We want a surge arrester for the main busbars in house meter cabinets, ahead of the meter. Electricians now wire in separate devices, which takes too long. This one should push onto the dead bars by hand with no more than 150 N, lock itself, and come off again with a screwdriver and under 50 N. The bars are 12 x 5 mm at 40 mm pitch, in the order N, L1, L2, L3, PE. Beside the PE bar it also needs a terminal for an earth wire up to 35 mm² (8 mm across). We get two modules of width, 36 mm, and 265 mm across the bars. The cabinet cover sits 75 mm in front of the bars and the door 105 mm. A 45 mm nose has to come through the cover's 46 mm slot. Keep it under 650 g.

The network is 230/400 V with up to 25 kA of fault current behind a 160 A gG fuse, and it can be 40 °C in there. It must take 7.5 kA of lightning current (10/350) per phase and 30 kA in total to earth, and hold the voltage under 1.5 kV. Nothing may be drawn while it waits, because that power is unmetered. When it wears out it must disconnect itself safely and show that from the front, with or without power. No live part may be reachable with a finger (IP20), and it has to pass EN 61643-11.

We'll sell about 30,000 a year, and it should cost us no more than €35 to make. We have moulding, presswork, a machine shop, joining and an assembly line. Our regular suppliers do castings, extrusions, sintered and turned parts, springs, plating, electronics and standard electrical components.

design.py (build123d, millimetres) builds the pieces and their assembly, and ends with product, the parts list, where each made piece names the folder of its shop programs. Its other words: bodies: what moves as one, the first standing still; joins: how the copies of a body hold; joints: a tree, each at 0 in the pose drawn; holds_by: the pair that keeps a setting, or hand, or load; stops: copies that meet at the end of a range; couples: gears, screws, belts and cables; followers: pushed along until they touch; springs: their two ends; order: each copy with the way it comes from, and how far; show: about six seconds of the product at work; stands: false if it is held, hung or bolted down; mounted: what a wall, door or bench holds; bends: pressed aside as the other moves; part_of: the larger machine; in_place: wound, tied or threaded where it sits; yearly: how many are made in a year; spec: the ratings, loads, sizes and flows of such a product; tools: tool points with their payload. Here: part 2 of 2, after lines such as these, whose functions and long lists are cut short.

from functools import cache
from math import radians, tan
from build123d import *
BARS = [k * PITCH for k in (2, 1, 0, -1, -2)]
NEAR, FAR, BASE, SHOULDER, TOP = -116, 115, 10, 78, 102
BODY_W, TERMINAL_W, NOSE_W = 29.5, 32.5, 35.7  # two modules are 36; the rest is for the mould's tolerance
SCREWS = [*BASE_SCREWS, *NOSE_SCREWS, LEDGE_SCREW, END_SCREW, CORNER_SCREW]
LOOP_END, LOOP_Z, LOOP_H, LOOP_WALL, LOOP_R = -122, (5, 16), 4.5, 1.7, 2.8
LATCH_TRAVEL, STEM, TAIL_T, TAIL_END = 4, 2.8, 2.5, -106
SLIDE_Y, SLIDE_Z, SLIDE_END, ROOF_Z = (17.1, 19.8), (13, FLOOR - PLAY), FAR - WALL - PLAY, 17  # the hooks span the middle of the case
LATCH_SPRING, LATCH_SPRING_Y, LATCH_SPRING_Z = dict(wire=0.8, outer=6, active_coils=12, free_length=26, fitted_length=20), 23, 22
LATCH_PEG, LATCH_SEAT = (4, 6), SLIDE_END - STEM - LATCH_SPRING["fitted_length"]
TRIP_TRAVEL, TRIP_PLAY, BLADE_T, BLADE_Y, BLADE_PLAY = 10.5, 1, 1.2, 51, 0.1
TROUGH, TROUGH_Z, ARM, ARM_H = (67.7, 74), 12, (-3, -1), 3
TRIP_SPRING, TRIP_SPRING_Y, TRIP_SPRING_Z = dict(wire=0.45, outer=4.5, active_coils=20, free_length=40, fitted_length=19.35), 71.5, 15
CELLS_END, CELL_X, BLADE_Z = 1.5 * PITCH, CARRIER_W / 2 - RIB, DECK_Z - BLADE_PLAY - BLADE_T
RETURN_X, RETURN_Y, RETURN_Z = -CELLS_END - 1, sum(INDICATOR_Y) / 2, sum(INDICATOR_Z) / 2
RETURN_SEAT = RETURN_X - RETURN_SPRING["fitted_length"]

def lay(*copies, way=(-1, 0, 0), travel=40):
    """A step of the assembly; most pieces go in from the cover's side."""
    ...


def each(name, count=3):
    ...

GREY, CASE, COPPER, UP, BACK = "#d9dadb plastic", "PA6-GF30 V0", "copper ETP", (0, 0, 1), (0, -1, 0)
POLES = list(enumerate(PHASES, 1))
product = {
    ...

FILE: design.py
    "springs": [
        {"copy": "Slide spring-1", "from": ["frame", [LATCH_SPRING_Z, LATCH_SEAT, LATCH_SPRING_Y]], "to": ["slide", [LATCH_SPRING_Z, SLIDE_END - STEM, LATCH_SPRING_Y]]},
        {"copy": "Indicator spring-1", "from": ["frame", [RETURN_Z, RETURN_SEAT, RETURN_Y]], "to": ["indicator", [RETURN_Z, RETURN_X, RETURN_Y]]},
        *({"copy": f"Shutter spring-{k}", "from": ["frame", [TRIP_SPRING_Z, bar + CELL_X, TRIP_SPRING_Y]],
           "to": [f"shutter {k}", [TRIP_SPRING_Z, bar + ARM[1], TRIP_SPRING_Y]]} for k, bar in POLES),
    ],
    "order": [
        *({"group": f"pole {k}", "steps": [{"put": [f"Phase link-{k}"]}, lay(f"Busbar contact-{k + 1}"), lay(f"Phase gas tube-{k}"), lay(f"Trip leaf-{k}")]} for k, _ in POLES),
        {"group": "earth", "steps": [{"put": ["Earth link-1"]}, lay("Busbar contact-5")]},
        {"group": "works", "steps": [
            {"put": ["Neutral link-1"]}, lay("Busbar contact-1"), lay(*each("Varistor"), "Earth gas tube-1"), lay(*each("Trip electrode")), lay("@earth"),
            *(lay(name) for name in each("Carrier")), {"put": each("Potting"), "in_place": "poured"}, *(lay(f"@pole {k}") for k, _ in POLES),
            lay(*each("Backing spring", 5)), lay("Terminal cage-1", way=BACK), lay("Terminal screw-1", way=UP)]},
        {"group": "slide", "steps": [{"put": ["Locking slide-1"]}, lay("Slide spring-1", way=BACK, travel=12)]},
        {"group": "indicator", "steps": [{"put": ["Indicator bar-1"]}, lay("Indicator spring-1", way=BACK)]},
        *({"group": f"shutter {k}", "steps": [{"put": [f"Shutter-{k}"]}, lay(f"Shutter spring-{k}", way=(0, 1, 0))]} for k, _ in POLES),
        {"put": ["Housing-1"]}, lay("@slide"), lay("@works"), *(lay(f"@shutter {k}") for k, _ in POLES),
        lay("Pane-1", "Red plate-1", "End blank-1"), lay("@indicator"), lay("Cover-1"), lay(*each("Cover screw", len(SCREWS))),
    ],
    "show": [
        {"move": {"latch": LATCH_TRAVEL}, "seconds": 0.8}, {"move": {"latch": 0}, "seconds": 0.4}, {"move": {"tighten": 1440}, "seconds": 2.5},
        {"move": {"trip 2": TRIP_TRAVEL}, "seconds": 2},
    ],
    "stands": False, "mounted": ["Housing-1"], "part_of": "meter cabinet with a 40 mm busbar system",  # the bars hold it by its feet and the slide's hooks
    "spec": {
        "size": [FAR - LOOP_END, NOSE_W, TOP], "grams": 545, "volts": 230, "hz": 50, "amps": 0, "ka": 25, "watts_lost": 0, "ip": 20,
        "mates": [[f"Busbar contact-{k + 1}", "busbar clip 12x5"] for k in range(len(BARS))] + [["Housing-1", "nose 45"], ["Terminal cage-1", "wire 35 mm2"]],
        "swap": {"pull": UP, "grip": "Housing-1", "release": "latch", "live": False, "tools": True},
        "loads": [{"joint": "latch", "newtons": 50}, {"joint": "tighten", "newton_metres": 4}],
    },
}
